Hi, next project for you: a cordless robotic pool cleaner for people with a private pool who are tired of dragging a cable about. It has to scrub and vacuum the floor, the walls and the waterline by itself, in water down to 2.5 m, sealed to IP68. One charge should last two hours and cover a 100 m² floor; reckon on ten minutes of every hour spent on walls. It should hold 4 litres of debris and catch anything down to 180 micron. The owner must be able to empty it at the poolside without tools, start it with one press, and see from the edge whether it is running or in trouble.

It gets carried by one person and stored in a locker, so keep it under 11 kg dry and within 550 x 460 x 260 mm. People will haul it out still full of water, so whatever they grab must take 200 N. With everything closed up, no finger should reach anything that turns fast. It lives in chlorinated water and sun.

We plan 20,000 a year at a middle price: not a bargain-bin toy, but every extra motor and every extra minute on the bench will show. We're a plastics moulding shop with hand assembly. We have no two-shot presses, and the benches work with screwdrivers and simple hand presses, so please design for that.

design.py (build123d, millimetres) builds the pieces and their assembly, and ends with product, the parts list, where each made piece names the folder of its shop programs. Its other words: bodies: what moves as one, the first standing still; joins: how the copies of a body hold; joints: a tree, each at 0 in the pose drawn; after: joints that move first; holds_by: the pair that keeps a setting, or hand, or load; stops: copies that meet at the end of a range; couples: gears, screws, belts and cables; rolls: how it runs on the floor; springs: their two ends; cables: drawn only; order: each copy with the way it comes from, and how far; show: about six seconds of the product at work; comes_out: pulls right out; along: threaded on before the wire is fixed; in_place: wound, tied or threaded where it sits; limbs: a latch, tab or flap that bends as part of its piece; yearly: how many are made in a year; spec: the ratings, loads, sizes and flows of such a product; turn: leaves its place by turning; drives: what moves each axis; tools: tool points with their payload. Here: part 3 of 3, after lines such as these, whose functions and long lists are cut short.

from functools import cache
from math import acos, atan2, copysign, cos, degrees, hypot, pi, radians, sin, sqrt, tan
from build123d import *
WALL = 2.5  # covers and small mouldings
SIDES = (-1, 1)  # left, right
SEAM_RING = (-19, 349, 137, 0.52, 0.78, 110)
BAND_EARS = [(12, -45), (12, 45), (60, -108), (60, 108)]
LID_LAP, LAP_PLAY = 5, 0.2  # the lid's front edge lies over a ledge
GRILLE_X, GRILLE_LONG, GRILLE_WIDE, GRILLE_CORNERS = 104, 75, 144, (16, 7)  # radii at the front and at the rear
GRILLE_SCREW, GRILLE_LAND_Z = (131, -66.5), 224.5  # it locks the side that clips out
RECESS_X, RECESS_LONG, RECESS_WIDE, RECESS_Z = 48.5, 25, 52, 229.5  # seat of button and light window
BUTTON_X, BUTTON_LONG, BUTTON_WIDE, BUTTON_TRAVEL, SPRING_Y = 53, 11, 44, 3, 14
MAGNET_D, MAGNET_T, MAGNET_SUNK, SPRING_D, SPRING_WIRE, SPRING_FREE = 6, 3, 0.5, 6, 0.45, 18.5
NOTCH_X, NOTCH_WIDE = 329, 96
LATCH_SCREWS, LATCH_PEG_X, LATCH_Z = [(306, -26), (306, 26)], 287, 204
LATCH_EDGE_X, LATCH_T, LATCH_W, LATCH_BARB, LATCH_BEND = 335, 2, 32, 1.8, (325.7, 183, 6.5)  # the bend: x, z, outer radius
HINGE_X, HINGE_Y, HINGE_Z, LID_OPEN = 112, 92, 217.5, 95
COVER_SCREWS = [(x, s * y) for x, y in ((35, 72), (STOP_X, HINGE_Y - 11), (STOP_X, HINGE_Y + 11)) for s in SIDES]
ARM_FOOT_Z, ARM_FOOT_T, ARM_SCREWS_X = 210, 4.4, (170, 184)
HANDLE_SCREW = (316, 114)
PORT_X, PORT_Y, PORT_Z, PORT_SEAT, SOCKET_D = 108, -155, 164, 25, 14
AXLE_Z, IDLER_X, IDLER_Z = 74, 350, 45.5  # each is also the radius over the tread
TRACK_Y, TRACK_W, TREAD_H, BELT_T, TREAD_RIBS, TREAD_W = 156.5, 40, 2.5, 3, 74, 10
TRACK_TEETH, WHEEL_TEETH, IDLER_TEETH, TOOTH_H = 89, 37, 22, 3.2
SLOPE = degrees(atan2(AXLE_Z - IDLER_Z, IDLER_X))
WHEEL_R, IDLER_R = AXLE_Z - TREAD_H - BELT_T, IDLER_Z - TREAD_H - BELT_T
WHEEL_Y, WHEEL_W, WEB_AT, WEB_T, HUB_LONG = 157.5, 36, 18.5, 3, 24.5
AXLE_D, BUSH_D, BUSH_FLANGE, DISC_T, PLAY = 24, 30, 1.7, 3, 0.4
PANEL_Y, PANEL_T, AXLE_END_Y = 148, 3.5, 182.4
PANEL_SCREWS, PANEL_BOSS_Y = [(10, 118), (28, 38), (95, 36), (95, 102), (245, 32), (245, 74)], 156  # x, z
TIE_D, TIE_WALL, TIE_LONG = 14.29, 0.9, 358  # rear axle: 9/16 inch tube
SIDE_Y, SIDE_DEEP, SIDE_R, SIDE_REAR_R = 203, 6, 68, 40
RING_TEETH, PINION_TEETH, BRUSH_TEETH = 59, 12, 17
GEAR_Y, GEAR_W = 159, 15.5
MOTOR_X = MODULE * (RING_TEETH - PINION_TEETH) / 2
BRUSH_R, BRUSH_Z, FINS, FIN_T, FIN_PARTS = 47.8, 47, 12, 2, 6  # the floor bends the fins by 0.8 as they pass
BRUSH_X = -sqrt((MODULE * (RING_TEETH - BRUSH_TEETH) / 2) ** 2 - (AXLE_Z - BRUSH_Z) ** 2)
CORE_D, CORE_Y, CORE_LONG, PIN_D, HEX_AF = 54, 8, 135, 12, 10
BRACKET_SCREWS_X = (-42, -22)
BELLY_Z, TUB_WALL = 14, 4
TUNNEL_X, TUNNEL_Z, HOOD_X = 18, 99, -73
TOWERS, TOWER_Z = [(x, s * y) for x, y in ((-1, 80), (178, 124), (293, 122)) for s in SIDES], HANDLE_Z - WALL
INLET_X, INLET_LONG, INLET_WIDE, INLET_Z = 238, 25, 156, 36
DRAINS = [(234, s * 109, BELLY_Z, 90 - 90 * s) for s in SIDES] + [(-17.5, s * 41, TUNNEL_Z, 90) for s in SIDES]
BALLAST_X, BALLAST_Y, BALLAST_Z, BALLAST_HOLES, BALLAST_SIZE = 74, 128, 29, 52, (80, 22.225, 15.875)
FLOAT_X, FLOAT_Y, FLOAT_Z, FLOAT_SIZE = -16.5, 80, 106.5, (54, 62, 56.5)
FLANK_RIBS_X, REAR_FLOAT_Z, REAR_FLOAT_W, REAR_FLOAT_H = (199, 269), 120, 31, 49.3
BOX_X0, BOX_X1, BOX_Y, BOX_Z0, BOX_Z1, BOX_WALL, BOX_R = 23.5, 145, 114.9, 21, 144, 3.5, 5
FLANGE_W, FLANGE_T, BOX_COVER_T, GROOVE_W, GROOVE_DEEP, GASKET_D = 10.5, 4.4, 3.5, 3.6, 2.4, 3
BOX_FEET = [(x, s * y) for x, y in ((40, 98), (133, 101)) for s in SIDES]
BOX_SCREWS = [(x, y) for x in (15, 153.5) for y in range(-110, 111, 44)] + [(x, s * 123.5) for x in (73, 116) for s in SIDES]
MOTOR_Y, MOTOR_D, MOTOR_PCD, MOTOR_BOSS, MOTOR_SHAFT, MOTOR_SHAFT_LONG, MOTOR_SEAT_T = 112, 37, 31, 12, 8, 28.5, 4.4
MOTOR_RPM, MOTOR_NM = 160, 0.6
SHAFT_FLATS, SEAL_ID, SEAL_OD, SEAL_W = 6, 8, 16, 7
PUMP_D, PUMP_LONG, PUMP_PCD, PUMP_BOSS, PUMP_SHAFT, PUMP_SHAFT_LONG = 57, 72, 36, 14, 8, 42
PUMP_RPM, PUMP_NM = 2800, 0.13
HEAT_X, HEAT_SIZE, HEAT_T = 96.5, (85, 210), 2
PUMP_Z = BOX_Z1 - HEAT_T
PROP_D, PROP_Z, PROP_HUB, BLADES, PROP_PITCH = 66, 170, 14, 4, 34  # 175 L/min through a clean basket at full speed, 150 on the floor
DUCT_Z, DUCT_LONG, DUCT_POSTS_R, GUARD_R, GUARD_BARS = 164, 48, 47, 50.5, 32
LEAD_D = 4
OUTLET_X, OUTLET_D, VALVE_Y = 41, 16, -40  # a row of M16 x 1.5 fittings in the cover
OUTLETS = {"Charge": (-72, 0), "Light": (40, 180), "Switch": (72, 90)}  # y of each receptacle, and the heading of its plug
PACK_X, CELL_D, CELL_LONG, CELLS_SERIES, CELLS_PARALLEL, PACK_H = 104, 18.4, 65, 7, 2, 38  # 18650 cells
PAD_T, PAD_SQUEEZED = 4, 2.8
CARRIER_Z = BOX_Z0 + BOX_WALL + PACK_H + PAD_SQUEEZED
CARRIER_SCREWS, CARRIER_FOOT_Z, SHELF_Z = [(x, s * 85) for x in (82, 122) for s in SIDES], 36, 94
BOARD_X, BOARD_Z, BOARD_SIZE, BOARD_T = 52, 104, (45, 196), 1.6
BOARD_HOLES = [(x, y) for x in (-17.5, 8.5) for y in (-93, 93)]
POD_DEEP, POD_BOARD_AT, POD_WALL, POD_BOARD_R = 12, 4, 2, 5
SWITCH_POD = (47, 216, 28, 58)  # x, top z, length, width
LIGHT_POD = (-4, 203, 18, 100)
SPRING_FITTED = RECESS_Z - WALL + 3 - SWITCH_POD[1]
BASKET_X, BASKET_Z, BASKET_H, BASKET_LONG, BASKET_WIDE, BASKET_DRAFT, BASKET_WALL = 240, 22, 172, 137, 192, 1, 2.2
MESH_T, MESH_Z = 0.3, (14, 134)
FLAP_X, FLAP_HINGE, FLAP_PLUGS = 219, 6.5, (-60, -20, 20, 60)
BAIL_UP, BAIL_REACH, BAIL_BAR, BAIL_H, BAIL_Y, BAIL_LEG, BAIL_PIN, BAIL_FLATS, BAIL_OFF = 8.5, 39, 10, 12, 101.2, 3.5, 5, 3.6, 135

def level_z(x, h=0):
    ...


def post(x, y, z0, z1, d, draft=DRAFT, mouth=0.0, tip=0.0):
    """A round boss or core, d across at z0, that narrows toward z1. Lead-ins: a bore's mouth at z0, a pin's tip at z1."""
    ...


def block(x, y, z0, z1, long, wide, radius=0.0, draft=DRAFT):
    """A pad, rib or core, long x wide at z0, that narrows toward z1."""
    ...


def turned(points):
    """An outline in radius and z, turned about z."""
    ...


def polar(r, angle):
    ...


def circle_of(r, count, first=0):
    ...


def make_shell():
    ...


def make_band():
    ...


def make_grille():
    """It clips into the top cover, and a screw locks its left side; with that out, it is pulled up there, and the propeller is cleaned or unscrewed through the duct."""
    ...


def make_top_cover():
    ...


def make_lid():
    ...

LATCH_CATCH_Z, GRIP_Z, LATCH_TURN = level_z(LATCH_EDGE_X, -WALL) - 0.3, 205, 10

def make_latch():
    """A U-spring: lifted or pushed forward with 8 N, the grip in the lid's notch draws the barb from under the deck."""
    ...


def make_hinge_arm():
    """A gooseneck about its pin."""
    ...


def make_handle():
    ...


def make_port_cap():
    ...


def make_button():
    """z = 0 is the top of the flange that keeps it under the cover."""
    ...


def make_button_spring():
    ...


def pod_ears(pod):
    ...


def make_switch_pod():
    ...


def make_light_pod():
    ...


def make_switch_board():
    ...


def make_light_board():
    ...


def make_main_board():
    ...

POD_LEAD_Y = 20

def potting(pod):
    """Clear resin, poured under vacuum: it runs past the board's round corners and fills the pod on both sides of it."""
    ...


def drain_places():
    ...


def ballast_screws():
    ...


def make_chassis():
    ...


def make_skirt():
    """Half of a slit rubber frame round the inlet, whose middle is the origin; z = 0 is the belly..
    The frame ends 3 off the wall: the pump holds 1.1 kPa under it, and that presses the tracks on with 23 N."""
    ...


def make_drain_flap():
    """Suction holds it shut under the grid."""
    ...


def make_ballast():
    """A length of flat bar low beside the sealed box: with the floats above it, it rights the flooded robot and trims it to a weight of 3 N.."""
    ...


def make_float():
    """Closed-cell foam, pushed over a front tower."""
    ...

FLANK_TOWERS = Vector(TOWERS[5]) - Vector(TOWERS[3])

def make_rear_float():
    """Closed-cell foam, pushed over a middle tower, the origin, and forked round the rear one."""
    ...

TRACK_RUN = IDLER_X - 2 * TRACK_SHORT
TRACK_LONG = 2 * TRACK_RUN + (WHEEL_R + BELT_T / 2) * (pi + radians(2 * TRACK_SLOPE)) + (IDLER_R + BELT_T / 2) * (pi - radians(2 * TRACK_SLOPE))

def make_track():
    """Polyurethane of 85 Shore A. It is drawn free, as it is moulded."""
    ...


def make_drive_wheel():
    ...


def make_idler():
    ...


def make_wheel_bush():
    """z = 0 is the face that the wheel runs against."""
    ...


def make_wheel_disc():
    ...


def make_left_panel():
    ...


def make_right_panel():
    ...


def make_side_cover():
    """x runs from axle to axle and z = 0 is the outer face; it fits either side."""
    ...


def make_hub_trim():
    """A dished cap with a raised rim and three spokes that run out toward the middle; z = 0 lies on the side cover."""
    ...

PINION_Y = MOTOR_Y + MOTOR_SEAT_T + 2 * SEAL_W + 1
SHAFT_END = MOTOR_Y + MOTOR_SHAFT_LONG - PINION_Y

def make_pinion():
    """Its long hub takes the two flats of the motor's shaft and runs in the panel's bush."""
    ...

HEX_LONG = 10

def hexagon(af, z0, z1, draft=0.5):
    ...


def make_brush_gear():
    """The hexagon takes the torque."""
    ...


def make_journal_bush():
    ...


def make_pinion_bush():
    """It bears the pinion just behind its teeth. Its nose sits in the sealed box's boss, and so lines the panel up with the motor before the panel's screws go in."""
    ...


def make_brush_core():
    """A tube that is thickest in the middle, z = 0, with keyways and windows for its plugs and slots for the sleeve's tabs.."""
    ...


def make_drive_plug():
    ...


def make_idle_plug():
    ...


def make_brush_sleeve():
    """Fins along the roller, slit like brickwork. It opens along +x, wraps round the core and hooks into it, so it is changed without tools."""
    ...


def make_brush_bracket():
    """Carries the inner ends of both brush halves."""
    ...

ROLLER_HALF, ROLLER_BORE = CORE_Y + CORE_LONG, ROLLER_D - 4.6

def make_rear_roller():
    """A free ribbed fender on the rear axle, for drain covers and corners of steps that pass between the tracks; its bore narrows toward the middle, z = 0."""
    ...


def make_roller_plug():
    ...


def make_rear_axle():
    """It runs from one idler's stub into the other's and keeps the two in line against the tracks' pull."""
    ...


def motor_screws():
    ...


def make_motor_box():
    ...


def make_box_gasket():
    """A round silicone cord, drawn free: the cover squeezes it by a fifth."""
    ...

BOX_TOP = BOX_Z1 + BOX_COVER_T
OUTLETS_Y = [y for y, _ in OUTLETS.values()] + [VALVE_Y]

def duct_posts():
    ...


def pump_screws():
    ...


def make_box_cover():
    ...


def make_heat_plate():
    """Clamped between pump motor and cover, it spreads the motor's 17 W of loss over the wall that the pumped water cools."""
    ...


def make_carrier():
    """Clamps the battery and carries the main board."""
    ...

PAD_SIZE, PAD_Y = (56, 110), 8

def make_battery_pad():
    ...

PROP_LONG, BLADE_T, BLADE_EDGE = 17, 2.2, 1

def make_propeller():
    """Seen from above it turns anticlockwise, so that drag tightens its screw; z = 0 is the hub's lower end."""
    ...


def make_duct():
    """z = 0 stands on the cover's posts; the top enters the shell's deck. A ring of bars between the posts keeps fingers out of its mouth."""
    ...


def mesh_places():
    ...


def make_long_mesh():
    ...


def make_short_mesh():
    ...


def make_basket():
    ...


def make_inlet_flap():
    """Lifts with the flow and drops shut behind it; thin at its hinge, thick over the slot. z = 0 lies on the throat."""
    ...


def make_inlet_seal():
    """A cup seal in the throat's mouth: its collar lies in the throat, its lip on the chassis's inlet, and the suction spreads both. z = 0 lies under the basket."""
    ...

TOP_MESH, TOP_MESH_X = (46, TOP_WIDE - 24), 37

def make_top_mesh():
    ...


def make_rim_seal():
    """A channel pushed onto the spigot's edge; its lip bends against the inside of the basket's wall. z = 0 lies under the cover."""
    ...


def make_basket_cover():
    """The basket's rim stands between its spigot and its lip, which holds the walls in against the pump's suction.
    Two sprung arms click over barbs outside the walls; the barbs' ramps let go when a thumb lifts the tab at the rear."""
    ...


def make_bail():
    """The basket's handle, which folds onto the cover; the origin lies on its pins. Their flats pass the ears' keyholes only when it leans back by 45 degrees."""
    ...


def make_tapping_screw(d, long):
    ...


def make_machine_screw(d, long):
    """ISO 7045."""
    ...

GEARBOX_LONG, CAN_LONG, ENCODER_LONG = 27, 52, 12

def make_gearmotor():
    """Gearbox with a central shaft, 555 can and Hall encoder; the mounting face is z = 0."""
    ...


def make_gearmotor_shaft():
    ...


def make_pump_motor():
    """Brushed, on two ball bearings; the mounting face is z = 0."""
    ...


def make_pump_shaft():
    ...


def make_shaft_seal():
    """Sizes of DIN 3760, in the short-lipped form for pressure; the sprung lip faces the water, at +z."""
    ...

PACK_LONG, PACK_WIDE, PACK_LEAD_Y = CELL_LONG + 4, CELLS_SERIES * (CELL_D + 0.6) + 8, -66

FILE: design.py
def make_battery_pack():
    """Fourteen cells between two holders, with the protection board at the left end; z = 0 is its underside."""
    pitch = CELL_D + 0.6
    with BuildPart() as pack:
        with BuildSketch(Plane.YZ):
            with Locations((4, PACK_H / 2)), GridLocations(pitch, pitch, CELLS_SERIES, CELLS_PARALLEL):
                Circle(CELL_D / 2)
        extrude(amount=CELL_LONG / 2, both=True)
        add([block(s * (PACK_LONG / 2 - 6), 0, 0, PACK_H, 12, PACK_WIDE, 1, 0) for s in SIDES])
        add(block(0, 3.5 - PACK_WIDE / 2, 2, PACK_H, PACK_LONG - 10, 7, draft=0))
    return pack.part


OUTLET_FLANGE, OUTLET_TAIL, OUTLET_NUT = 4, 12, 3
PLUG_D, PLUG_THREAD, PLUG_ELBOW, PLUG_ARM = 12, 6, 17.5, 30


def outlet_body():
    """A hexagon on an O-ring, z = 0, with M16 x 1.5 through the wall."""
    r = OUTLET_D / 2
    with BuildPart() as body:
        add(turned([(0, -OUTLET_TAIL), (r - 0.8, -OUTLET_TAIL), (r, 0.8 - OUTLET_TAIL), (r, 0), (r + 2, 0), (r + 2, 1), (0, 1)]))
        add(hexagon(OUTLET_D + 2, 1, OUTLET_FLANGE, 0))
    return body.part


def make_receptacle():
    """IEC 61076-2-101 M12, female; it is potted, and tight with or without its plug."""
    with BuildPart() as receptacle:
        add(outlet_body())
        add(post(0, 0, OUTLET_FLANGE, OUTLET_FLANGE - PLUG_THREAD - 2, PLUG_D, 0, mouth=0.5), mode=Mode.SUBTRACT)
    return receptacle.part


def make_lead_plug():
    """IEC 61076-2-101 M12, male, angled; only its knurled ring turns, and that bears on z = 0."""
    with BuildPart() as lead_plug:
        add(turned([(0, -PLUG_THREAD), (PLUG_D / 2 - 0.6, -PLUG_THREAD), (PLUG_D / 2, 0.6 - PLUG_THREAD), (PLUG_D / 2, 0), (7.5, 0), (7.5, 9), (6.5, 9), (6.5, PLUG_ELBOW + 4), (4, PLUG_ELBOW + 6.5), (0, PLUG_ELBOW + 6.5)]))
        add(Pos(0, 0, PLUG_ELBOW) * Rot(0, 90, 0) * turned([(0, 0), (5.5, 0), (5.5, PLUG_ARM - 12), (3.5, PLUG_ARM), (0, PLUG_ARM)]))
    return lead_plug.part


def make_relief_valve():
    """The water's pressure holds its poppet shut; gas from a cell lifts it. Its hole is also the port for the box's leak test."""
    with BuildPart() as valve:
        add([outlet_body(), turned([(0, OUTLET_FLANGE), (7, OUTLET_FLANGE), (7, 6), (8.5, 6), (8.5, 9), (7.5, 10), (0, 10)])])
        add(post(0, 0, -OUTLET_TAIL, 2, 11, 0), mode=Mode.SUBTRACT)
    return valve.part


def panel_nut(d, af, high):
    with BuildPart() as nut:
        add(hexagon(af, 0, high, 0))
        add(post(0, 0, 0, high, d, 0), mode=Mode.SUBTRACT)
    return nut.part


def make_socket():
    """Two potted pins in a nose with a flange and gasket on z = 0; M14 x 1 behind it."""
    r = SOCKET_D / 2
    with BuildPart() as socket:
        add(turned([(0, -15), (r - 1.5, -15), (r - 1.5, -10), (r, -9.5), (r, 0), (11, 0), (11, 2), (r + 0.3, 2), (r + 0.3, 3.9), (r + 1, 4.4), (r + 1, 9.4), (r + 0.4, 10), (r - 1.5, 10), (r - 1.5, 2), (0, 2)]))
        add([post(s * 2.4, 0, 2, 8, 1.6, 0) for s in SIDES] + [block(0, r - 1.6, 2, 9, 2, 1.6, draft=0)])
    return socket.part


def make_magnet():
    with BuildPart() as magnet:
        add(post(0, 0, 0, MAGNET_T, MAGNET_D, 0))
        chamfer(magnet.edges().filter_by(GeomType.CIRCLE), 0.2)
    return magnet.part


def make_desiccant():
    with BuildPart() as bag:
        add(block(0, 0, 0, 8, 44, 30, 5, 0))
        fillet(bag.edges().group_by(Axis.Z)[-1], 4)
    return bag.part


# ---------------------------------------------------------------- where things stand
def stand(x=0, y=0, z=0):
    """A place on the robot, which stands with its nose toward +y and its right side toward +x."""
    return Rot(0, 0, -90) * Pos(x, y, z)


def world(x, y, z):
    """The same for a point or a direction."""
    return [y, -x, z]


def side(s, x, y, z, angle=0):
    """A piece on the left (-1) or right (1), y from the middle, with its z pointing outward, turned from +x toward +z."""
    return stand(x, s * y, z) * Rot(-90 * s, 0, 0) * Rot(0, 0, -s * angle)


OVER = Rot(180, 0, 0)
AXLES = [(0, AXLE_Z), (IDLER_X, IDLER_Z)]
BRUSH_WAY = degrees(atan2(BRUSH_Z - AXLE_Z, BRUSH_X))
BRUSH_TURN = BRUSH_WAY + (round(BRUSH_WAY * RING_TEETH / 360) * 360 / RING_TEETH - BRUSH_WAY) * RING_TEETH / BRUSH_TEETH + 360 / BRUSH_TEETH  # in mesh with the rim, between two fins
IDLER_TURN = 180 + degrees(-((WHEEL_R + IDLER_R + BELT_T) * pi / 2 + TRACK_RUN) % (TRACK_LONG / TRACK_TEETH) / (IDLER_R + BELT_T / 2))  # in mesh with the track
BUTTON_Z = RECESS_Z - WALL
PACK_Z = BOX_Z0 + BOX_WALL
THROAT_TOP = INLET_Z + BASKET_WALL
BASKET_AT = stand(BASKET_X, 0, BASKET_Z)
BAIL_Z = BASKET_Z + BASKET_H + BAIL_UP
OUTLET_AT = {name: stand(OUTLET_X, y, BOX_TOP) * Rot(0, 0, heading) for name, (y, heading) in OUTLETS.items()}
PODS = (SWITCH_POD, LIGHT_POD)
# Sockets on the main board, in the board's own x and y.
SOCKETS = {"battery": (15, -75), "charger": (-14, -81), "pump": (15, -40), "light": (-15, -40), "switch": (-15, 40), "left": (-15, -22), "right": (-15, 22)}

if __name__ == "__main__":
    small, middle, large, longer = make_tapping_screw(2.9, 9.5), make_tapping_screw(2.9, 13), make_tapping_screw(3.9, 13), make_tapping_screw(3.9, 16)
    track, cover, trim, wheel, idler, bush, disc = make_track(), make_side_cover(), make_hub_trim(), make_drive_wheel(), make_idler(), make_wheel_bush(), make_wheel_disc()
    pinion, gear, journal, core, sleeve = make_pinion(), make_brush_gear(), make_journal_bush(), make_brush_core(), make_brush_sleeve()
    drive_plug, idle_plug, roller_plug, arm = make_drive_plug(), make_idle_plug(), make_roller_plug(), make_hinge_arm()
    motor, shaft, seal, receptacle, lead_plug = make_gearmotor(), make_gearmotor_shaft(), make_shaft_seal(), make_receptacle(), make_lead_plug()
    m3, m4, skirt, flap, ballast, foam, spring = make_machine_screw(3, 10), make_machine_screw(4, 10), make_skirt(), make_drain_flap(), make_ballast(), make_float(), make_button_spring()
    meshes, top_mesh, outlet_nut = {BASKET_WIDE: make_long_mesh(), BASKET_LONG: make_short_mesh()}, make_top_mesh(), panel_nut(OUTLET_D, 19, OUTLET_NUT)
    ballast_screw, pump_screw, pinion_bush, rear_float = make_tapping_screw(3.9, 25), make_machine_screw(4, 12), make_pinion_bush(), make_rear_float()
    assembly = Compound(children=[
        stand() * make_chassis(),  # Chassis-1
        stand() * make_shell(),  # Shell-1
        stand() * make_band(),  # Band-1
        stand() * make_top_cover(),  # Top cover-1
        stand() * make_grille(),  # Grille-1
        stand(*GRILLE_SCREW, GRILLE_LAND_Z + WALL) * small,  # Grille screw-1
        stand() * make_handle(),  # Handle-1
        *[stand(x, y, TOWER_Z - TUB_WALL) * OVER * longer for x, y in TOWERS],  # Shell screw
        *[stand(HANDLE_SCREW[0], s * HANDLE_SCREW[1], TOWER_Z) * OVER * large for s in SIDES],  # Handle screw
        *[stand(x, y, level_z(x, -3)) * OVER * middle for x, y in COVER_SCREWS],  # Top cover screw
        *[stand(x, y, level_z(x, -3)) * OVER * small for x, y in BAND_EARS],  # Band screw
        # lid
        stand() * make_lid(),  # Lid-1
        stand() * make_latch(),  # Lid latch-1
        *[stand(x, y, LATCH_Z - WALL) * OVER * small for x, y in LATCH_SCREWS],  # Latch screw
        *[side(-1, HINGE_X, -s * HINGE_Y, HINGE_Z) * arm for s in SIDES],  # Hinge arm
        *[stand(x, s * HINGE_Y, ARM_FOOT_Z - ARM_FOOT_T) * OVER * middle for s in SIDES for x in ARM_SCREWS_X],  # Hinge screw
        # button, lights, charging port
        stand(BUTTON_X, 0, BUTTON_Z) * make_button(),  # Button-1
        stand(BUTTON_X, 0, SWITCH_POD[1] + BUTTON_TRAVEL + MAGNET_SUNK) * make_magnet(),  # Magnet-1
        *[stand(BUTTON_X, s * SPRING_Y, SWITCH_POD[1]) * spring for s in SIDES],  # Button spring
        stand(SWITCH_POD[0], 0, SWITCH_POD[1]) * make_switch_pod(),  # Switch pod-1
        stand(SWITCH_POD[0], 0, SWITCH_POD[1] - POD_BOARD_AT - BOARD_T) * make_switch_board(),  # Switch board-1
        stand(SWITCH_POD[0], 0, SWITCH_POD[1]) * potting(SWITCH_POD),  # Switch potting-1
        stand(LIGHT_POD[0], 0, LIGHT_POD[1]) * make_light_pod(),  # Light pod-1
        stand(LIGHT_POD[0], 0, LIGHT_POD[1] - POD_BOARD_AT - BOARD_T) * make_light_board(),  # Light board-1
        stand(LIGHT_POD[0], 0, LIGHT_POD[1]) * potting(LIGHT_POD),  # Light potting-1
        *[stand(x, y, pod[1] - WALL) * OVER * small for pod in PODS for x, y in pod_ears(pod)],  # Pod screw
        side(-1, PORT_X, -PORT_Y, PORT_Z) * make_socket(),  # Charging socket-1
        side(-1, PORT_X, -PORT_Y - 7, PORT_Z) * panel_nut(SOCKET_D, 17, 4),  # Socket nut-1
        side(-1, PORT_X, 2 - PORT_Y, PORT_Z) * make_port_cap(),  # Port cap-1
        # belly
        *[stand(INLET_X, 0, BELLY_Z) * Rot(0, 0, turn) * skirt for turn in (180, 0)],  # Skirt
        *[stand() * place * flap for place in drain_places()],  # Drain flap
        *[stand(BALLAST_X, s * BALLAST_Y, BALLAST_Z) * ballast for s in SIDES],  # Ballast
        *[stand(x, y, BALLAST_Z + BALLAST_SIZE[2]) * ballast_screw for x, y in ballast_screws()],  # Ballast screw
        *[stand(FLOAT_X, s * FLOAT_Y, FLOAT_Z) * foam for s in SIDES],  # Float
        *[stand(x, y, REAR_FLOAT_Z) * Rot(0, 0, s * degrees(atan2(FLANK_TOWERS.Y, FLANK_TOWERS.X))) * rear_float for s, (x, y) in zip(SIDES, TOWERS[2:4])],  # Rear float
        # track sides
        side(-1, 0, PANEL_Y, 0) * make_left_panel(),  # Left panel-1
        side(1, 0, PANEL_Y, 0) * make_right_panel(),  # Right panel-1
        *[side(s, x, PANEL_BOSS_Y + PANEL_T, z) * large for s in SIDES for x, z in PANEL_SCREWS],  # Panel screw
        *[side(s, BRUSH_X, PANEL_Y, BRUSH_Z) * journal for s in SIDES],  # Journal bush
        *[side(s, MOTOR_X, PANEL_Y, AXLE_Z) * pinion_bush for s in SIDES],  # Pinion bush
        side(1, IDLER_X, 0, IDLER_Z) * make_rear_axle(),  # Rear axle-1
        *[side(s, x, WHEEL_Y, z) * bush for s in SIDES for x, z in AXLES],  # Wheel bush
        *[side(s, 0, WHEEL_Y, AXLE_Z) * wheel for s in SIDES],  # Drive wheel
        *[side(s, IDLER_X, WHEEL_Y, IDLER_Z, IDLER_TURN) * idler for s in SIDES],  # Idler
        *[side(s, x, AXLE_END_Y, z) * disc for s in SIDES for x, z in AXLES],  # Wheel disc
        *[side(s, IDLER_X, AXLE_END_Y + DISC_T, IDLER_Z) * large for s in SIDES],  # Idler screw
        *[side(-1, 0, y, 0) * track for y in (TRACK_Y, -TRACK_Y - TRACK_W)],  # Track
        *[side(s, 0, SIDE_Y, AXLE_Z, -SLOPE) * cover for s in SIDES],  # Side cover
        *[side(s, 0, AXLE_END_Y + DISC_T + WALL, AXLE_Z) * longer for s in SIDES],  # Axle screw
        *[side(s, 0, SIDE_Y, AXLE_Z, -SLOPE) * trim for s in SIDES],  # Hub trim
        *[side(s, MOTOR_X, PINION_Y, AXLE_Z) * pinion for s in SIDES],  # Pinion
        *[side(s, MOTOR_X, PINION_Y + SHAFT_END + 3, AXLE_Z) * m4 for s in SIDES],  # Pinion screw
        # brush and rear roller
        side(-1, BRUSH_X, 0, BRUSH_Z) * make_brush_bracket(),  # Brush bracket-1
        *[stand(x, 0, TUNNEL_Z + TUB_WALL) * large for x in BRACKET_SCREWS_X],  # Bracket screw
        *[side(s, BRUSH_X, CORE_Y + CORE_LONG / 2, BRUSH_Z, BRUSH_TURN) * core for s in SIDES],  # Brush core
        *[side(s, BRUSH_X, CORE_Y + CORE_LONG / 2, BRUSH_Z, BRUSH_TURN) * sleeve for s in SIDES],  # Brush sleeve
        *[side(s, BRUSH_X, CORE_Y + CORE_LONG, BRUSH_Z, BRUSH_TURN) * drive_plug for s in SIDES],  # Drive plug
        *[side(s, BRUSH_X, CORE_Y, BRUSH_Z, BRUSH_TURN) * OVER * idle_plug for s in SIDES],  # Idle plug
        *[side(s, BRUSH_X, GEAR_Y, BRUSH_Z, BRUSH_TURN) * gear for s in SIDES],  # Brush gear
        *[side(s, BRUSH_X, GEAR_Y + HEX_LONG + WALL, BRUSH_Z) * large for s in SIDES],  # Brush gear screw

        side(1, IDLER_X, 0, IDLER_Z) * make_rear_roller(),  # Rear roller-1
        *[side(s, IDLER_X, ROLLER_HALF, IDLER_Z) * roller_plug for s in SIDES],  # Roller plug
        # sealed unit
        stand() * make_motor_box(),  # Motor box-1
        *[stand(x, y, BOX_Z0 - TUB_WALL) * OVER * large for x, y in BOX_FEET],  # Unit screw
        stand(0, 0, BOX_Z1 - GROOVE_DEEP + GASKET_D / 2) * make_box_gasket(),  # Box gasket-1
        stand() * make_box_cover(),  # Box cover-1
        *[stand(x, y, BOX_TOP) * middle for x, y in BOX_SCREWS],  # Box screw
        *[side(s, MOTOR_X, MOTOR_Y, AXLE_Z) * motor for s in SIDES],  # Gearmotor
        *[side(s, MOTOR_X, MOTOR_Y, AXLE_Z) * shaft for s in SIDES],  # Gearmotor shaft
        *[side(s, x, MOTOR_Y + MOTOR_SEAT_T, z) * m3 for s in SIDES for x, z in motor_screws()],  # Gearmotor screw
        *[side(s, MOTOR_X, MOTOR_Y + MOTOR_SEAT_T + k * SEAL_W, AXLE_Z) * seal for s in SIDES for k in range(2)],  # Drive shaft seal
        stand(HEAT_X, 0, PUMP_Z) * make_heat_plate(),  # Heat plate-1
        stand(GRILLE_X, 0, PUMP_Z) * make_pump_motor(),  # Pump motor-1
        stand(GRILLE_X, 0, PUMP_Z) * make_pump_shaft(),  # Pump shaft-1
        *[stand(x, y, BOX_TOP) * pump_screw for x, y in pump_screws()],  # Pump screw
        *[stand(GRILLE_X, 0, BOX_TOP + k * SEAL_W) * seal for k in range(2)],  # Pump shaft seal
        stand(GRILLE_X, 0, PROP_Z) * make_propeller(),  # Propeller-1
        stand(GRILLE_X, 0, PROP_Z + PROP_LONG) * m4,  # Propeller screw-1
        stand(GRILLE_X, 0, DUCT_Z) * make_duct(),  # Duct-1
        *[stand(x, y, DUCT_Z + WALL) * large for x, y in duct_posts()],  # Duct screw
        OUTLET_AT["Charge"] * receptacle,  # Charge receptacle-1
        OUTLET_AT["Light"] * receptacle,  # Light receptacle-1
        OUTLET_AT["Switch"] * receptacle,  # Switch receptacle-1
        OUTLET_AT["Charge"] * Pos(0, 0, OUTLET_FLANGE) * lead_plug,  # Charge plug-1
        OUTLET_AT["Light"] * Pos(0, 0, OUTLET_FLANGE) * lead_plug,  # Light plug-1
        OUTLET_AT["Switch"] * Pos(0, 0, OUTLET_FLANGE) * lead_plug,  # Switch plug-1
        stand(OUTLET_X, VALVE_Y, BOX_TOP) * make_relief_valve(),  # Relief valve-1
        *[stand(OUTLET_X, y, BOX_Z1 - OUTLET_NUT) * outlet_nut for y in OUTLETS_Y],  # Cover nut
        stand(PACK_X, 0, PACK_Z) * make_battery_pack(),  # Battery pack-1
        stand(PACK_X, PAD_Y, CARRIER_Z - PAD_T) * make_battery_pad(),  # Battery pad-1
        stand() * make_carrier(),  # Carrier-1
        *[stand(x, y, CARRIER_FOOT_Z + WALL) * large for x, y in CARRIER_SCREWS],  # Carrier screw
        stand(BOARD_X, 0, BOARD_Z) * make_main_board(),  # Main board-1
        *[stand(BOARD_X + x, y, BOARD_Z + BOARD_T) * small for x, y in BOARD_HOLES],  # Board screw
        stand(PACK_X, 56, CARRIER_Z + WALL) * make_desiccant(),  # Desiccant bag-1
        # filter
        BASKET_AT * make_basket(),  # Basket-1
        *[BASKET_AT * place * meshes[wide] for place, wide in mesh_places()[0::2]],  # Long mesh
        *[BASKET_AT * place * meshes[wide] for place, wide in mesh_places()[1::2]],  # Short mesh
        stand(FLAP_X, 0, THROAT_TOP) * make_inlet_flap(),  # Inlet flap-1
        stand(INLET_X, 0, BASKET_Z) * make_inlet_seal(),  # Inlet seal-1
        BASKET_AT * Pos(0, 0, BASKET_H) * make_basket_cover(),  # Basket cover-1
        BASKET_AT * Pos(0, 0, BASKET_H) * make_rim_seal(),  # Rim seal-1
        *[BASKET_AT * Pos(s * TOP_MESH_X, 0, BASKET_H - MESH_T) * top_mesh for s in SIDES],  # Top mesh
        stand(BASKET_X, 0, BAIL_Z) * make_bail(),  # Bail-1
    ])


# ---------------------------------------------------------------- the product
PEARL, BLACK, TURQUOISE, WHITE, GREY = "#dde2e2 plastic", "#1b1d20 plastic", "#17b3c1 plastic", "#efeee6 plastic", "#3c4046 plastic"
ABOVE, BELOW, LEFT, RIGHT, AHEAD = [0, 0, 1], [0, 0, -1], world(0, -1, 0), world(0, 1, 0), world(-1, 0, 0)
RATIO, BRUSH_RATIO, MESH_LOSS = RING_TEETH / PINION_TEETH, RING_TEETH / BRUSH_TEETH, 0.9
CORES = ((-2, "red rubber"), (2, "black rubber"))  # plus and minus, beside the middle of their plug
MESH_WAYS = {"Long mesh-1": world(-5, 0, 0), "Long mesh-2": world(5, 0, 0), "Short mesh-1": world(0, -2, 0), "Short mesh-2": world(0, 2, 0)}
HANDS = ((-1, "left", 1), (1, "right", 2))


def made(name, material, finish, **more):
    return {name: {"folder": name.lower().replace(" ", "_"), "material": material, "finish": finish, **more}}


def screws(size, *names):
    return {name: {"bought": size, "material": "stainless steel 316", "finish": "stainless steel"} for name in names}


def thread(male, d, pitch, start, end):
    return {"male": male, "d": d, "pitch": pitch, "from": list(start), "to": list(end)}


def copies(name, last, first=1):
    return [f"{name}-{k}" for k in range(first, last + 1)]


def share(name, each, n):
    """The copies on side n, of so many a side."""
    return copies(name, each * n, each * (n - 1) + 1)


def put(names, way=None, travel=0):
    return {"put": [names] if isinstance(names, str) else names, **({"from": way, "travel": travel} if way else {})}


def group(name, *steps):
    return {"group": name, "steps": list(steps)}


def pod_steps(name):
    return group(f"{name.lower()} pod", put(f"{name} pod-1"), put(f"{name} board-1", BELOW, 15), {"put": [f"{name} potting-1"], "in_place": "poured"})


def motor_steps(s, hand, n):
    out = world(0, s, 0)
    return [{"put": [f"Gearmotor-{n}", f"Gearmotor shaft-{n}"], "path": [world(0, -(MOTOR_SHAFT_LONG + 1.5) * s, 0), [0, 0, 100]]}, put(share("Gearmotor screw", 6, n), out, 30),
            *[put(seal, out, 35) for seal in share("Drive shaft seal", 2, n)]]


def brush_steps(s, hand, n):
    out = world(0, s, 0)
    return [group(f"{hand} brush", put(f"Brush core-{n}"), put(f"Idle plug-{n}", world(0, -s, 0), 20), put(f"Drive plug-{n}", out, 20)), put(f"@{hand} brush", out, 180)]


def panel_steps(s, hand, n):
    out = world(0, s, 0)
    return [group(f"{hand} panel", put(f"{hand.title()} panel-1"), put([f"Journal bush-{n}", f"Pinion bush-{n}"], world(0, -s, 0), 15)), put(f"@{hand} panel", out, 40), put(share("Panel screw", len(PANEL_SCREWS), n), out, 45)]


def track_steps(s, hand, n):
    out = world(0, s, 0)
    return [put([f"Pinion-{n}", f"Brush gear-{n}"], out, 60), put([f"Pinion screw-{n}", f"Brush gear screw-{n}"], out, 60), put(share("Wheel bush", 2, n), out, 40),
            put([f"Drive wheel-{n}", f"Idler-{n}"], out, 40), put(share("Wheel disc", 2, n), out, 25), put(f"Idler screw-{n}", out, 30), put(f"Track-{n}", out, 45),
            put(f"Side cover-{n}", out, 25), put(f"Axle screw-{n}", out, 40), put(f"Hub trim-{n}", out, 25)]


def via(x, y, z, way):
    return ["frame", world(x, y, z), way]


def plug_top(socket, high=10, k=0):
    x, y = SOCKETS[socket]
    return via(BOARD_X + x, y + k, BOARD_Z + BOARD_T + high, BELOW)


# The leads' loops: x, y, z and the heading in plan
OUTER_LOOPS = {
    "Charge": [(90, -124, 168, 180), (36, -126, 168, 180), (20, -110, 170, 90), (36, -94, 170, 0), (76, -100, 169, 0), (90, -86, 169, 90)],
    "Light": [(-4, -4, 171, 90), (-18, 12, 163, 180), (-33, -4, 155, 270), (-33, -20, 151, 270), (-18, -35, 147, 0), (-3, -20, 143, 90), (-22, 18, 158, 100), (-6, 40, 169, 0)],
    "Switch": [(60, 32, 186, 40), (80, 62, 180, 80), (86, 110, 172, 90), (70, 128, 170, 180), (56, 128, 169, 180)],
}
INNER_LOOPS = {
    "Charge": [(58, -84, 122, 335), (115, -85, 122, 0), (125, -95, 122, 270), (115, -105, 122, 180), (54, -105, 128, 180), (40, -93, 128, 100)],
    "Light": [(56, 40, 122, 0), (100, 42, 122, 0), (110, 52, 122, 90), (100, 62, 122, 180), (76, 58, 130, 200), (61, 30, 131, 270), (61, -25, 130, 270), (50, -39, 128, 190)],
    "Switch": [(56, 76, 122, 20), (100, 78, 122, 0), (110, 88, 122, 90), (100, 98, 122, 180), (50, 98, 124, 180), (32, 80, 124, 270), (34, 53, 127, 280)],
}


def loop(points):
    return [via(x, y, z, world(*polar(1, heading), 0)) for x, y, z, heading in points]


def outer_lead(name, *start):
    y, heading = OUTLETS[name]
    dx, dy = polar(PLUG_ARM, heading)
    return {"d": LEAD_D, "finish": "black rubber", "through": [*start, *loop([*OUTER_LOOPS[name], (OUTLET_X + dx, y + dy, BOX_TOP + OUTLET_FLANGE + PLUG_ELBOW, heading + 180)])]}


def inner_lead(name, end):
    return {"d": 3, "finish": "black rubber", "through": [via(OUTLET_X, OUTLETS[name][0], BOX_TOP - OUTLET_TAIL, BELOW), *loop(INNER_LOOPS[name]), end]}


def pod_lead(pod, y):
    return [via(pod[0], y, pod[1] - depth, BELOW) for depth in (POD_BOARD_AT + BOARD_T, POD_DEEP + 1)]


# Both kinds of motor are ordered with a long stainless shaft, with two flats and tapped M4, hard-chromed and ground under the seals; their cases stay dry inside the box.
GEARMOTOR = f"gear motor 37 mm on a 555 can, central shaft, brushed, 24 V, 30:1 gearbox, {MOTOR_RPM} rpm, {MOTOR_NM} N m, 0.8 A, Hall encoder, hard-chromed shaft"
PUMP = f"pump motor 57 mm, brushed, 24 V, 55 W, {PUMP_RPM} rpm, {PUMP_NM} N m, 2.3 A, ball bearings, hard-chromed shaft"
SHAFT_SEAL = {"bought": "rotary shaft seal 8 x 16 x 7, pressure type for 2 bar at 3000 rpm, FKM, with dust lip and stainless 316 spring, packed with waterproof grease",
              "material": "rubber FKM", "finish": "black rubber", "grams": 2.4}
CODINGS = {"Charge": "D-coded, 4 pins", "Light": "B-coded, 4 pins", "Switch": "A-coded, 5 pins"}  # no plug fits another's receptacle
OUTLET_THREAD = thread(True, OUTLET_D, 1.5, (0, 0, 0), (0, 0, -OUTLET_TAIL))
LOCKING_SCREW = {"bought": "pan head screw M4x10 with a nylon locking patch", "material": "stainless steel 316", "finish": "stainless steel", "threads": [thread(True, 4, 0.7, (0, 0, 0), (0, 0, -10))]}

product = {
    "name": "Cordless robotic pool cleaner",
    "yearly": 20000,
    "pieces": {
        **made("Chassis", "ABS", BLACK), **made("Shell", "ASA", PEARL), **made("Top cover", "ASA", PEARL), **made("Grille", "ASA", PEARL), **made("Lid", "ASA", PEARL),
        **made("Band", "PC", "#0e1012 plastic"),  # smoked: it looks black until the light strip shines through
        **made("Handle", "PC-ABS", PEARL), **made("Lid latch", "acetal (POM)", TURQUOISE), **made("Hinge arm", "PA6-GF30", BLACK), **made("Button", "ABS", TURQUOISE),
        **made("Button spring", "stainless steel 304", "stainless steel"),
        **made("Switch pod", "PC", "clear"), **made("Light pod", "PC", "clear"), **made("Port cap", "rubber EPDM", "black rubber"),
        **made("Switch board", "FR4", "green"), **made("Light board", "FR4", "green"), **made("Main board", "FR4", "green"),
        **made("Skirt", "TPE", "black rubber"), **made("Drain flap", "silicone", "black rubber"), **made("Ballast", "stainless steel 316", "stainless steel"),
        **made("Float", "foam", "#d9d9d2 plastic"), **made("Rear float", "foam", "#d9d9d2 plastic"),  # rigid closed-cell polypropylene bead foam
        **made("Left panel", "PP-GF30", BLACK), **made("Right panel", "PP-GF30", BLACK), **made("Journal bush", "HDPE", WHITE), **made("Pinion bush", "HDPE", WHITE), **made("Wheel bush", "HDPE", WHITE),
        **made("Drive wheel", "acetal (POM)", GREY), **made("Idler", "acetal (POM)", GREY), **made("Wheel disc", "PP-GF30", GREY), **made("Track", "TPU", "#17181a rubber"),
        **made("Side cover", "ASA", PEARL), **made("Hub trim", "ASA", PEARL), **made("Pinion", "acetal (POM)", WHITE), **made("Brush gear", "acetal (POM)", WHITE),
        **made("Brush bracket", "acetal (POM)", BLACK), **made("Brush core", "PP", BLACK), **made("Brush sleeve", "silicone", "#1f2326 rubber"), **made("Drive plug", "acetal (POM)", BLACK), **made("Idle plug", "HDPE", BLACK),
        **made("Rear roller", "PP", "#12464f plastic"), **made("Roller plug", "acetal (POM)", BLACK), **made("Rear axle", "stainless steel 316", "stainless steel"),
        **made("Motor box", "PBT-GF30 V0", BLACK), **made("Box cover", "PBT-GF30 V0", BLACK), **made("Box gasket", "silicone", "#b8442c rubber"), **made("Carrier", "PC-ABS", GREY), **made("Battery pad", "foam", "black rubber"),
        **made("Heat plate", "aluminium 5052-H32", "aluminium"), **made("Propeller", "PP-GF30", BLACK), **made("Duct", "PP-GF30", BLACK),
        **made("Basket", "PP", WHITE), **made("Basket cover", "PP", WHITE), **made("Bail", "PP-GF30", GREY), **made("Inlet flap", "silicone", "#cfd6d6 rubber"), **made("Inlet seal", "silicone", "#cfd6d6 rubber"), **made("Rim seal", "silicone", "#cfd6d6 rubber"),
        **made("Long mesh", "fabric", "light grey"), **made("Short mesh", "fabric", "light grey"), **made("Top mesh", "fabric", "light grey"),  # woven polypropylene sieve mesh, 180 micron
        **screws("TAPPING 2.9x9.5", "Grille screw", "Band screw", "Latch screw", "Pod screw", "Board screw"), **screws("TAPPING 2.9x13", "Top cover screw", "Box screw", "Hinge screw"),
        **screws("TAPPING 3.9x13", "Handle screw", "Panel screw", "Idler screw", "Bracket screw", "Brush gear screw", "Unit screw", "Duct screw", "Carrier screw"),
        **screws("TAPPING 3.9x16", "Shell screw", "Axle screw"), **screws("TAPPING 3.9x25", "Ballast screw"),
        "Pinion screw": LOCKING_SCREW, "Propeller screw": LOCKING_SCREW,
        "Gearmotor screw": {"bought": "self-sealing pan head screw M3x10 with O-ring", "material": "stainless steel 316", "finish": "stainless steel", "threads": [thread(True, 3, 0.5, (0, 0, 0), (0, 0, -10))]},
        "Pump screw": {"bought": "self-sealing pan head screw M4x12 with O-ring", "material": "stainless steel 316", "finish": "stainless steel", "threads": [thread(True, 4, 0.7, (0, 0, 0), (0, 0, -12))]},
        "Magnet": {"bought": "MAGNET 6x3"},  # sealed from the water under a cap of epoxy
        "Gearmotor": {"bought": GEARMOTOR, "material": "steel and zinc", "finish": "zinc steel", "grams": 360, "threads": [thread(False, 3, 0.5, (x, y, 0), (x, y, -7)) for x, y in circle_of(MOTOR_PCD / 2, 6, 30)]},
        "Gearmotor shaft": {"bought": GEARMOTOR, "material": "stainless steel 316", "finish": "stainless steel", "grams": 13, "threads": [thread(False, 4, 0.7, (0, 0, MOTOR_SHAFT_LONG), (0, 0, MOTOR_SHAFT_LONG - 9))]},
        "Pump motor": {"bought": PUMP, "material": "steel", "finish": "blackened steel", "grams": 780, "threads": [thread(False, 4, 0.7, (x, y, 0), (x, y, -8)) for x, y in circle_of(PUMP_PCD / 2, 4)]},
        "Pump shaft": {"bought": PUMP, "material": "stainless steel 316", "finish": "stainless steel", "grams": 42, "threads": [thread(False, 4, 0.7, (0, 0, PUMP_SHAFT_LONG), (0, 0, PUMP_SHAFT_LONG - 9))]},
        "Drive shaft seal": SHAFT_SEAL, "Pump shaft seal": SHAFT_SEAL,
        "Battery pack": {"bought": "lithium-ion battery pack, 7S2P 18650, 25.2 V 6000 mAh, with protection board and thermistor", "material": "cells in holders", "finish": "#2f6fb7 plastic", "grams": 740},
        **{f"{name} receptacle": {"bought": f"M12 panel receptacle, {coding}, gold-plated contacts, 4 A, IP68, M16 x 1.5 with O-ring, with a 250 mm lead and board plug", "material": "PA6", "finish": BLACK, "grams": 12,
                                  "threads": [OUTLET_THREAD, thread(False, PLUG_D, 1, (0, 0, OUTLET_FLANGE), (0, 0, OUTLET_FLANGE - PLUG_THREAD - 2))]} for name, coding in CODINGS.items()},
        **{f"{name} plug": {"bought": f"M12 angled plug, {coding}, gold-plated contacts, 4 A, IP68, moulded on its lead", "material": "TPU", "finish": BLACK, "grams": 12,
                            "threads": [thread(True, PLUG_D, 1, (0, 0, 0), (0, 0, -PLUG_THREAD))]} for name, coding in CODINGS.items()},
        "Relief valve": {"bought": "pressure relief valve for battery housings, opens outward at 0.2 bar, IP68, M16 x 1.5 with O-ring", "material": "PA6", "finish": BLACK, "grams": 5, "threads": [OUTLET_THREAD]},
        "Cover nut": {"bought": "locknut M16 x 1.5, nylon", "material": "PA6", "finish": BLACK, "grams": 1, "threads": [thread(False, OUTLET_D, 1.5, (0, 0, 0), (0, 0, OUTLET_NUT))]},
        "Charging socket": {"bought": "panel socket, 2 pins, potted, with gasket, IP68, 30 V 5 A, M14 x 1", "material": "PA6", "finish": BLACK, "grams": 7, "threads": [thread(True, SOCKET_D, 1, (0, 0, 0), (0, 0, -9.5))]},
        "Socket nut": {"bought": "panel nut M14 x 1, nylon", "material": "PA6", "finish": BLACK, "grams": 1, "threads": [thread(False, SOCKET_D, 1, (0, 0, 0), (0, 0, 4))]},
        "Switch potting": {"bought": "clear polyurethane potting resin, 10 ml", "material": "resin", "finish": "clear", "grams": 11},
        "Light potting": {"bought": "clear polyurethane potting resin, 11 ml", "material": "resin", "finish": "clear", "grams": 12},
        "Desiccant bag": {"bought": "silica gel bag 10 g, self-adhesive", "material": "paper", "finish": "#b89462 paint", "grams": 11},
    },
    "bodies": {
        "frame": ["Chassis-1"],
        **{f"{hand} wheel": [f"Drive wheel-{n}"] for s, hand, n in HANDS},
        **{f"{hand} idler": [f"Idler-{n}"] for s, hand, n in HANDS},
        **{f"{hand} pinion": [f"{name}-{n}" for name in ("Gearmotor shaft", "Pinion", "Pinion screw")] for s, hand, n in HANDS},
        **{f"{hand} brush": [f"{name}-{n}" for name in ("Brush core", "Brush sleeve", "Drive plug", "Idle plug", "Brush gear", "Brush gear screw")] for s, hand, n in HANDS},
        "rear roller": ["Rear roller-1", *copies("Roller plug", 2)],
        "propeller": ["Pump shaft-1", "Propeller-1", "Propeller screw-1"],
        "lid": ["Lid-1", "Lid latch-1", *copies("Latch screw", 2), *copies("Hinge arm", 2), *copies("Hinge screw", 4)],
        "button": ["Button-1", "Magnet-1"],
        "basket": ["Basket-1", "Basket cover-1", "Rim seal-1", "Inlet flap-1", "Inlet seal-1", *copies("Long mesh", 2), *copies("Short mesh", 2), *copies("Top mesh", 2)],
        "bail": ["Bail-1"],
    },
    "joins": [
        *[[f"{name}-{n}", "Chassis-1", how] for n in (1, 2) for name, how in (("Skirt", "snap"), ("Float", "press"), ("Rear float", "press"))],
        *[[flap, "Chassis-1", "snap"] for flap in copies("Drain flap", len(DRAINS))],
        *[[f"{name} bush-{n}", f"{hand.title()} panel-1", "press"] for s, hand, n in HANDS for name in ("Journal", "Pinion")],
        *[[f"{name}-{n}", f"Brush core-{n}", "snap"] for n in (1, 2) for name in ("Brush sleeve", "Drive plug", "Idle plug")],
        *[[f"Side cover-{n}", other, "snap"] for s, hand, n in HANDS for other in (f"Hub trim-{n}", f"{hand.title()} panel-1")],
        *[[f"Roller plug-{n}", "Rear roller-1", "snap"] for n in (1, 2)],
        *[[seal, "Motor box-1", "press"] for seal in copies("Drive shaft seal", 4)],
        *[[seal, "Box cover-1", "press"] for seal in copies("Pump shaft seal", 2)],
        *[[f"{name} potting-1", f"{name} {part}-1", "glue"] for name in ("Switch", "Light") for part in ("pod", "board")],  # cast in
        *[[mesh, "Basket-1", "weld"] for mesh in copies("Long mesh", 2) + copies("Short mesh", 2)],
        *[[mesh, "Basket cover-1", "weld"] for mesh in copies("Top mesh", 2)],
        ["Basket cover-1", "Basket-1", "snap"], ["Inlet flap-1", "Basket-1", "snap"], ["Inlet seal-1", "Basket-1", "snap"], ["Rim seal-1", "Basket cover-1", "press"], ["Grille-1", "Top cover-1", "snap"], ["Magnet-1", "Button-1", "glue"],
        ["Port cap-1", "Charging socket-1", "snap"], ["Desiccant bag-1", "Carrier-1", "glue"], ["Battery pad-1", "Carrier-1", "glue"],
    ],
    "joints": [
        *[{"name": f"{hand} {name}", "type": "hinge", "on": "frame", "moves": f"{hand} {name}", "at": world(x, s * y, z), "axis": LEFT} for s, hand, n in HANDS
          for name, x, y, z in (("wheel", 0, WHEEL_Y + HUB_LONG / 2, AXLE_Z), ("idler", IDLER_X, WHEEL_Y + HUB_LONG / 2, IDLER_Z), ("pinion", MOTOR_X, PANEL_Y, AXLE_Z), ("brush", BRUSH_X, PANEL_Y, BRUSH_Z))],
        {"name": "rear roller", "type": "hinge", "on": "frame", "moves": "rear roller", "at": world(IDLER_X, 0, IDLER_Z), "axis": LEFT},
        {"name": "propeller", "type": "hinge", "on": "frame", "moves": "propeller", "at": world(GRILLE_X, 0, PUMP_Z), "axis": ABOVE},
        {"name": "lid", "type": "hinge", "on": "frame", "moves": "lid", "at": world(HINGE_X, 0, HINGE_Z), "axis": LEFT, "range": [0, LID_OPEN], "after": {"latch": LATCH_TURN}, "holds_by": ["Lid latch-1", "Shell-1"]},
        {"name": "button", "type": "slide", "on": "frame", "moves": "button", "at": world(BUTTON_X, 0, BUTTON_Z), "axis": BELOW, "range": [0, BUTTON_TRAVEL]},
        {"name": "basket", "type": "slide", "on": "frame", "moves": "basket", "at": world(BASKET_X, 0, BASKET_Z), "axis": ABOVE, "range": [0, 200], "after": {"lid": LID_OPEN}, "comes_out": True,
         "holds_by": "hand"},  # at work, the shut lid's four feet keep it on its seat
        {"name": "bail", "type": "hinge", "on": "basket", "moves": "bail", "at": world(BASKET_X, 0, BAIL_Z), "axis": RIGHT, "range": [0, 180], "after": {"lid": LID_OPEN}, "holds_by": "hand"},
    ],
    "limbs": [
        {"name": "latch", "of": "Lid latch-1", "box": [[LATCH_BEND[0], -NOTCH_WIDE, LATCH_BEND[1]], [SEAM_RING[1], NOTCH_WIDE, GRIP_Z + 5]],
         "at": world(LATCH_BEND[0] + LATCH_BEND[2] - LATCH_T, 0, LATCH_BEND[1]), "axis": LEFT, "range": [0, LATCH_TURN]},
        {"name": "inlet flap", "of": "Inlet flap-1", "box": [[FLAP_HINGE - 2, -INLET_WIDE, -0.5], [45, INLET_WIDE, 4]], "at": world(FLAP_X + FLAP_HINGE - 2, 0, THROAT_TOP + 1.2), "axis": LEFT, "range": [0, 70]},
    ],
    "stops": [
        {"joint": "lid", "at": 0, "between": ["Lid-1", "Shell-1"]}, {"joint": "lid", "at": LID_OPEN, "between": ["Hinge arm-1", "Top cover-1"]},
        {"joint": "button", "at": 0, "between": ["Button-1", "Top cover-1"]}, {"joint": "button", "at": BUTTON_TRAVEL, "between": ["Button-1", "Switch pod-1"]},
        {"joint": "basket", "at": 0, "between": ["Basket-1", "Chassis-1"]}, *[{"joint": "bail", "at": at, "between": ["Bail-1", "Basket cover-1"]} for at in (0, 180)],
    ],
    "springs": [{"copy": f"Button spring-{n}", "from": ["frame", world(BUTTON_X, s * SPRING_Y, SWITCH_POD[1])], "to": ["button", world(BUTTON_X, s * SPRING_Y, SWITCH_POD[1] + SPRING_FITTED)]} for s, hand, n in HANDS],
    "couples": [couple for s, hand, n in HANDS for couple in (
        {"follows": f"{hand} pinion", "drive": f"{hand} wheel", "ratio": RATIO, "between": [f"Pinion-{n}", f"Drive wheel-{n}"]},
        {"follows": f"{hand} brush", "drive": f"{hand} wheel", "ratio": BRUSH_RATIO, "between": [f"Brush gear-{n}", f"Drive wheel-{n}"]},
        {"follows": f"{hand} idler", "drive": f"{hand} wheel", "between": [f"Idler-{n}", f"Drive wheel-{n}"], "belt": f"Track-{n}"})],
    "drives": [
        *[{"joint": f"{hand} wheel", "by": [f"Gearmotor-{n}", f"Gearmotor shaft-{n}"], "rated": round(MOTOR_NM * RATIO * MESH_LOSS, 1), "peak": round(2 * MOTOR_NM * RATIO * MESH_LOSS, 1),
           "speed": round(6 * MOTOR_RPM / RATIO)} for s, hand, n in HANDS],
        {"joint": "propeller", "by": ["Pump motor-1", "Pump shaft-1"], "rated": PUMP_NM, "peak": 0.19, "speed": 6 * PUMP_RPM},
    ],
    "tools": [{"on": "Basket-1", "at": world(BASKET_X, 0, BASKET_Z + BASKET_H / 2), "payload_kg": 4}],  # 4 litres of wet debris
    "rolls": {"along": AHEAD, "wheels": [[f"{hand} wheel", f"Drive wheel-{n}"] for s, hand, n in HANDS]},
    # Rails. PACK: the battery, 25.2 V (21 to 29.4), 151 Wh, through its protection board and the 7 A fuse F1 to the main switch Q2. STANDBY: regulator U7, 3.3 V, for the button alone.
    # VB, behind Q2: 2 A on the floor (pump 35 W at 2400 rpm, tracks 15 W, electronics 1 W) and 3 A on a wall (pump 55 W); with a sixth of the time on walls, 110 Wh in 2 h. +3V3: step-down U5 on VB, 0.2 A.
    # Left and right gearmotor: drivers U2 and U3, 0.3 to 0.4 A at work, 0.8 A rated, limited to 1.6 A; their Hall encoders go to U1's timers; one six-core lead each, to J6 and J7.
    # Pump motor: transistor Q1 with diode D3, 2.3 A, limited to 3.4 A by U1 from the shunt R14; two cores to J3. Gyroscope U6 and the damp sensor U9, which stops a leaking robot, sit on the main board.
    # Charging socket: 29.4 V, 3 A, through its plug and receptacle to J2, the fuse F2 and the ideal diode U8 with Q5, which keeps the pins dead in the pool.
    # Start and stop button: Hall switch and status lamps on the switch board, five cores to J5. Light strip: four cores to J4.
    # The button or the charger closes Q2 and U1 holds it; off, the robot takes under 60 microamps. A press resets U1, which stops all three motors; a second later Q2 opens.
    # There is no brake. Low charge or a pump that runs dry also switch it off.
    # The three outer leads lie in loops, so that the top is plugged in before it is set down; the inner ones, so that the box's cover is.
    "cables": [
        *[{"d": 2.4, "finish": finish, "through": [*[via(PACK_X, PACK_LEAD_Y + k, z, ABOVE) for z in (PACK_Z + PACK_H, 112)], via(86, -71 + k, 134, AHEAD), plug_top("battery", k=k)]} for k, finish in CORES],
        *[{"d": 2.2, "finish": finish, "through": [via(GRILLE_X + k, -PUMP_D / 2 - 3.5, PUMP_Z - PUMP_LONG + 11, ABOVE), via(GRILLE_X + k, -35 + k, 112, ABOVE), via(85, -38 + k, 132, AHEAD), plug_top("pump", k=k)]}
          for k, finish in CORES],
        *[{"d": 3, "finish": "black rubber", "through": [via(MOTOR_X, s * (MOTOR_Y - GEARBOX_LONG - CAN_LONG - ENCODER_LONG + 3), AXLE_Z, world(0, -s, 0)), via(40, s * 3, 92, ABOVE),
                                                          via(37, s * 2.5, 115, ABOVE), via(37, s * 12, 125, world(0, s, 0)), plug_top(hand, 7)]} for s, hand, n in HANDS],
        outer_lead("Charge", via(PORT_X, PORT_Y + 15, PORT_Z, RIGHT)), inner_lead("Charge", plug_top("charger")),
        outer_lead("Light", *pod_lead(LIGHT_POD, -POD_LEAD_Y)), inner_lead("Light", plug_top("light", 7)),
        outer_lead("Switch", *pod_lead(SWITCH_POD, POD_LEAD_Y)), inner_lead("Switch", plug_top("switch", 7)),
    ],
    "order": [
        put("Chassis-1"), put("Skirt-1", BELOW, 20), put("Skirt-2", BELOW, 20), put(copies("Drain flap", len(DRAINS)), BELOW, 100), put(copies("Ballast", 2), ABOVE, 150), put(copies("Ballast screw", 4), ABOVE, 160),
        put("Brush bracket-1", BELOW, 95), put(copies("Bracket screw", 2), ABOVE, 85),
        group("sealed unit", put("Motor box-1"), *[step for hand in HANDS for step in motor_steps(*hand)], put("Battery pack-1", ABOVE, 125),
              group("carrier", put("Carrier-1"), put("Battery pad-1", BELOW, 40)), put("@carrier", ABOVE, 112), put(copies("Carrier screw", 4), ABOVE, 122), put("Desiccant bag-1", ABOVE, 80), put("Main board-1", ABOVE, 45), put(copies("Board screw", 4), ABOVE, 52),
              put("Box gasket-1", ABOVE, 10),
              group("box cover", put("Box cover-1"), put([*[f"{name} receptacle-1" for name in OUTLETS], "Relief valve-1"], ABOVE, 35), put(copies("Cover nut", len(OUTLETS_Y)), BELOW, 15),
                    put("Heat plate-1", BELOW, 15), put(["Pump motor-1", "Pump shaft-1"], BELOW, 50), put(copies("Pump screw", 4), ABOVE, 50), put("Pump shaft seal-1", ABOVE, 40), put("Pump shaft seal-2", ABOVE, 35)),
              put("@box cover", ABOVE, 80), put(copies("Box screw", len(BOX_SCREWS)), ABOVE, 30), put("Propeller-1", ABOVE, 20), put("Propeller screw-1", ABOVE, 15), put("Duct-1", ABOVE, 45), put(copies("Duct screw", 4), ABOVE, 62)),
        put("@sealed unit", ABOVE, 155), put(copies("Unit screw", 4), BELOW, 25), put(copies("Float", 2) + copies("Rear float", 2), ABOVE, 110),
        group("basket", put("Basket-1"), *[{"put": [mesh], "path": [inward, [0, 0, BASKET_H]]} for mesh, inward in MESH_WAYS.items()], put("Inlet flap-1", ABOVE, 170), put("Inlet seal-1", BELOW, 15),
              group("basket cover", put("Basket cover-1"), put(copies("Top mesh", 2), BELOW, 25), put("Rim seal-1", BELOW, 20)), put("@basket cover", ABOVE, 45),
              {"put": ["Bail-1"], "turn": {"at": world(BASKET_X, 0, BAIL_Z), "axis": RIGHT, "angle": BAIL_OFF}, "path": [world(-15, 0, 0), [0, 0, 20]]}),
        put("@basket", ABOVE, 200),
        group("top", put("Shell-1"), put("Charging socket-1", LEFT, 25), put("Socket nut-1", RIGHT, 20), put("Port cap-1", LEFT, 15), put("Handle-1", ABOVE, 45), put(copies("Handle screw", 2), BELOW, 50),
              pod_steps("Light"), put("@light pod", BELOW, 55), put(copies("Pod screw", 4, 3), BELOW, 60),
              group("top cover", put("Top cover-1"), put("Grille-1", ABOVE, 30), put("Grille screw-1", ABOVE, 35), group("button", put("Button-1"), put("Magnet-1", BELOW, 10)), put("@button", BELOW, 30), put(copies("Button spring", 2), BELOW, 30),
                    pod_steps("Switch"), put("@switch pod", BELOW, 30), put(copies("Pod screw", 2), BELOW, 25), put("Band-1", BELOW, 20), put(copies("Band screw", 4), BELOW, 40),
                    group("lid", put("Lid-1"), put("Lid latch-1", BELOW, 20), put(copies("Latch screw", 2), BELOW, 25), put(copies("Hinge arm", 2), BELOW, 30), put(copies("Hinge screw", 4), BELOW, 50)),
                    {"put": ["@lid"], "path": [world(LID_LAP + 3, 0, 0), [0, 0, -60]]}),
              put("@top cover", ABOVE, 60), put(copies("Top cover screw", len(COVER_SCREWS)), BELOW, 75)),
        *[step for hand in HANDS for step in brush_steps(*hand)], *panel_steps(*HANDS[0]), put("Rear axle-1", RIGHT, TIE_LONG),
        group("rear roller", put("Rear roller-1"), put("Roller plug-1", LEFT, 15), put("Roller plug-2", RIGHT, 15)), put("@rear roller", RIGHT, 340), *panel_steps(*HANDS[1]),
        *[step for hand in HANDS for step in track_steps(*hand)],
        put([f"{name} plug-1" for name in OUTLETS], ABOVE, 70), put("@top", ABOVE, 80), put(copies("Shell screw", len(TOWERS)), BELOW, 190), {"put": copies("Brush sleeve", 2), "in_place": "opened"},
    ],
    "show": [
        {"move": {"button": BUTTON_TRAVEL}, "seconds": 0.3}, {"move": {"button": 0}, "seconds": 0.2}, {"light": True, "seconds": 0.2},
        {"move": {"propeller": 360, "inlet flap": 50}, "seconds": 0.2}, {"move": {"roll": 450, "propeller": 3240}, "seconds": 2.2, "steady": True}, {"move": {"inlet flap": 0}, "seconds": 0.1},
        {"move": {"latch": LATCH_TURN}, "seconds": 0.2}, {"move": {"lid": LID_OPEN}, "seconds": 0.8}, {"move": {"bail": 90}, "seconds": 0.3}, {"move": {"basket": 190}, "seconds": 0.8},
        {"move": {"basket": 0}, "seconds": 0.6}, {"move": {"bail": 0}, "seconds": 0.2}, {"move": {"lid": 0}, "seconds": 0.6},
    ],
    "spec": {
        "size": [485, 410, 235], "grams": 9600, "volts": 25.2, "watts": 80, "ip": 68, "run_hours": 2,
        "flows": [{"of": "water", "bar": 0.05, "in": world(INLET_X, 0, BELLY_Z + 3), "out": world(GRILLE_X, 0, 220), "open": {"inlet flap": 70}, "shut": {"inlet flap": 0}, "bore": 7}],
        "loads": [{"on": "Handle-1", "newtons": 200, "way": world(1, 0, 0), "at": world(394, 0, 186)},  # lifted full of water
                  {"on": "Bail-1", "newtons": 45, "way": AHEAD, "at": world(BASKET_X - BAIL_REACH + BAIL_BAR / 2, 0, BAIL_Z)}],  # the full basket hangs on it
    },
}
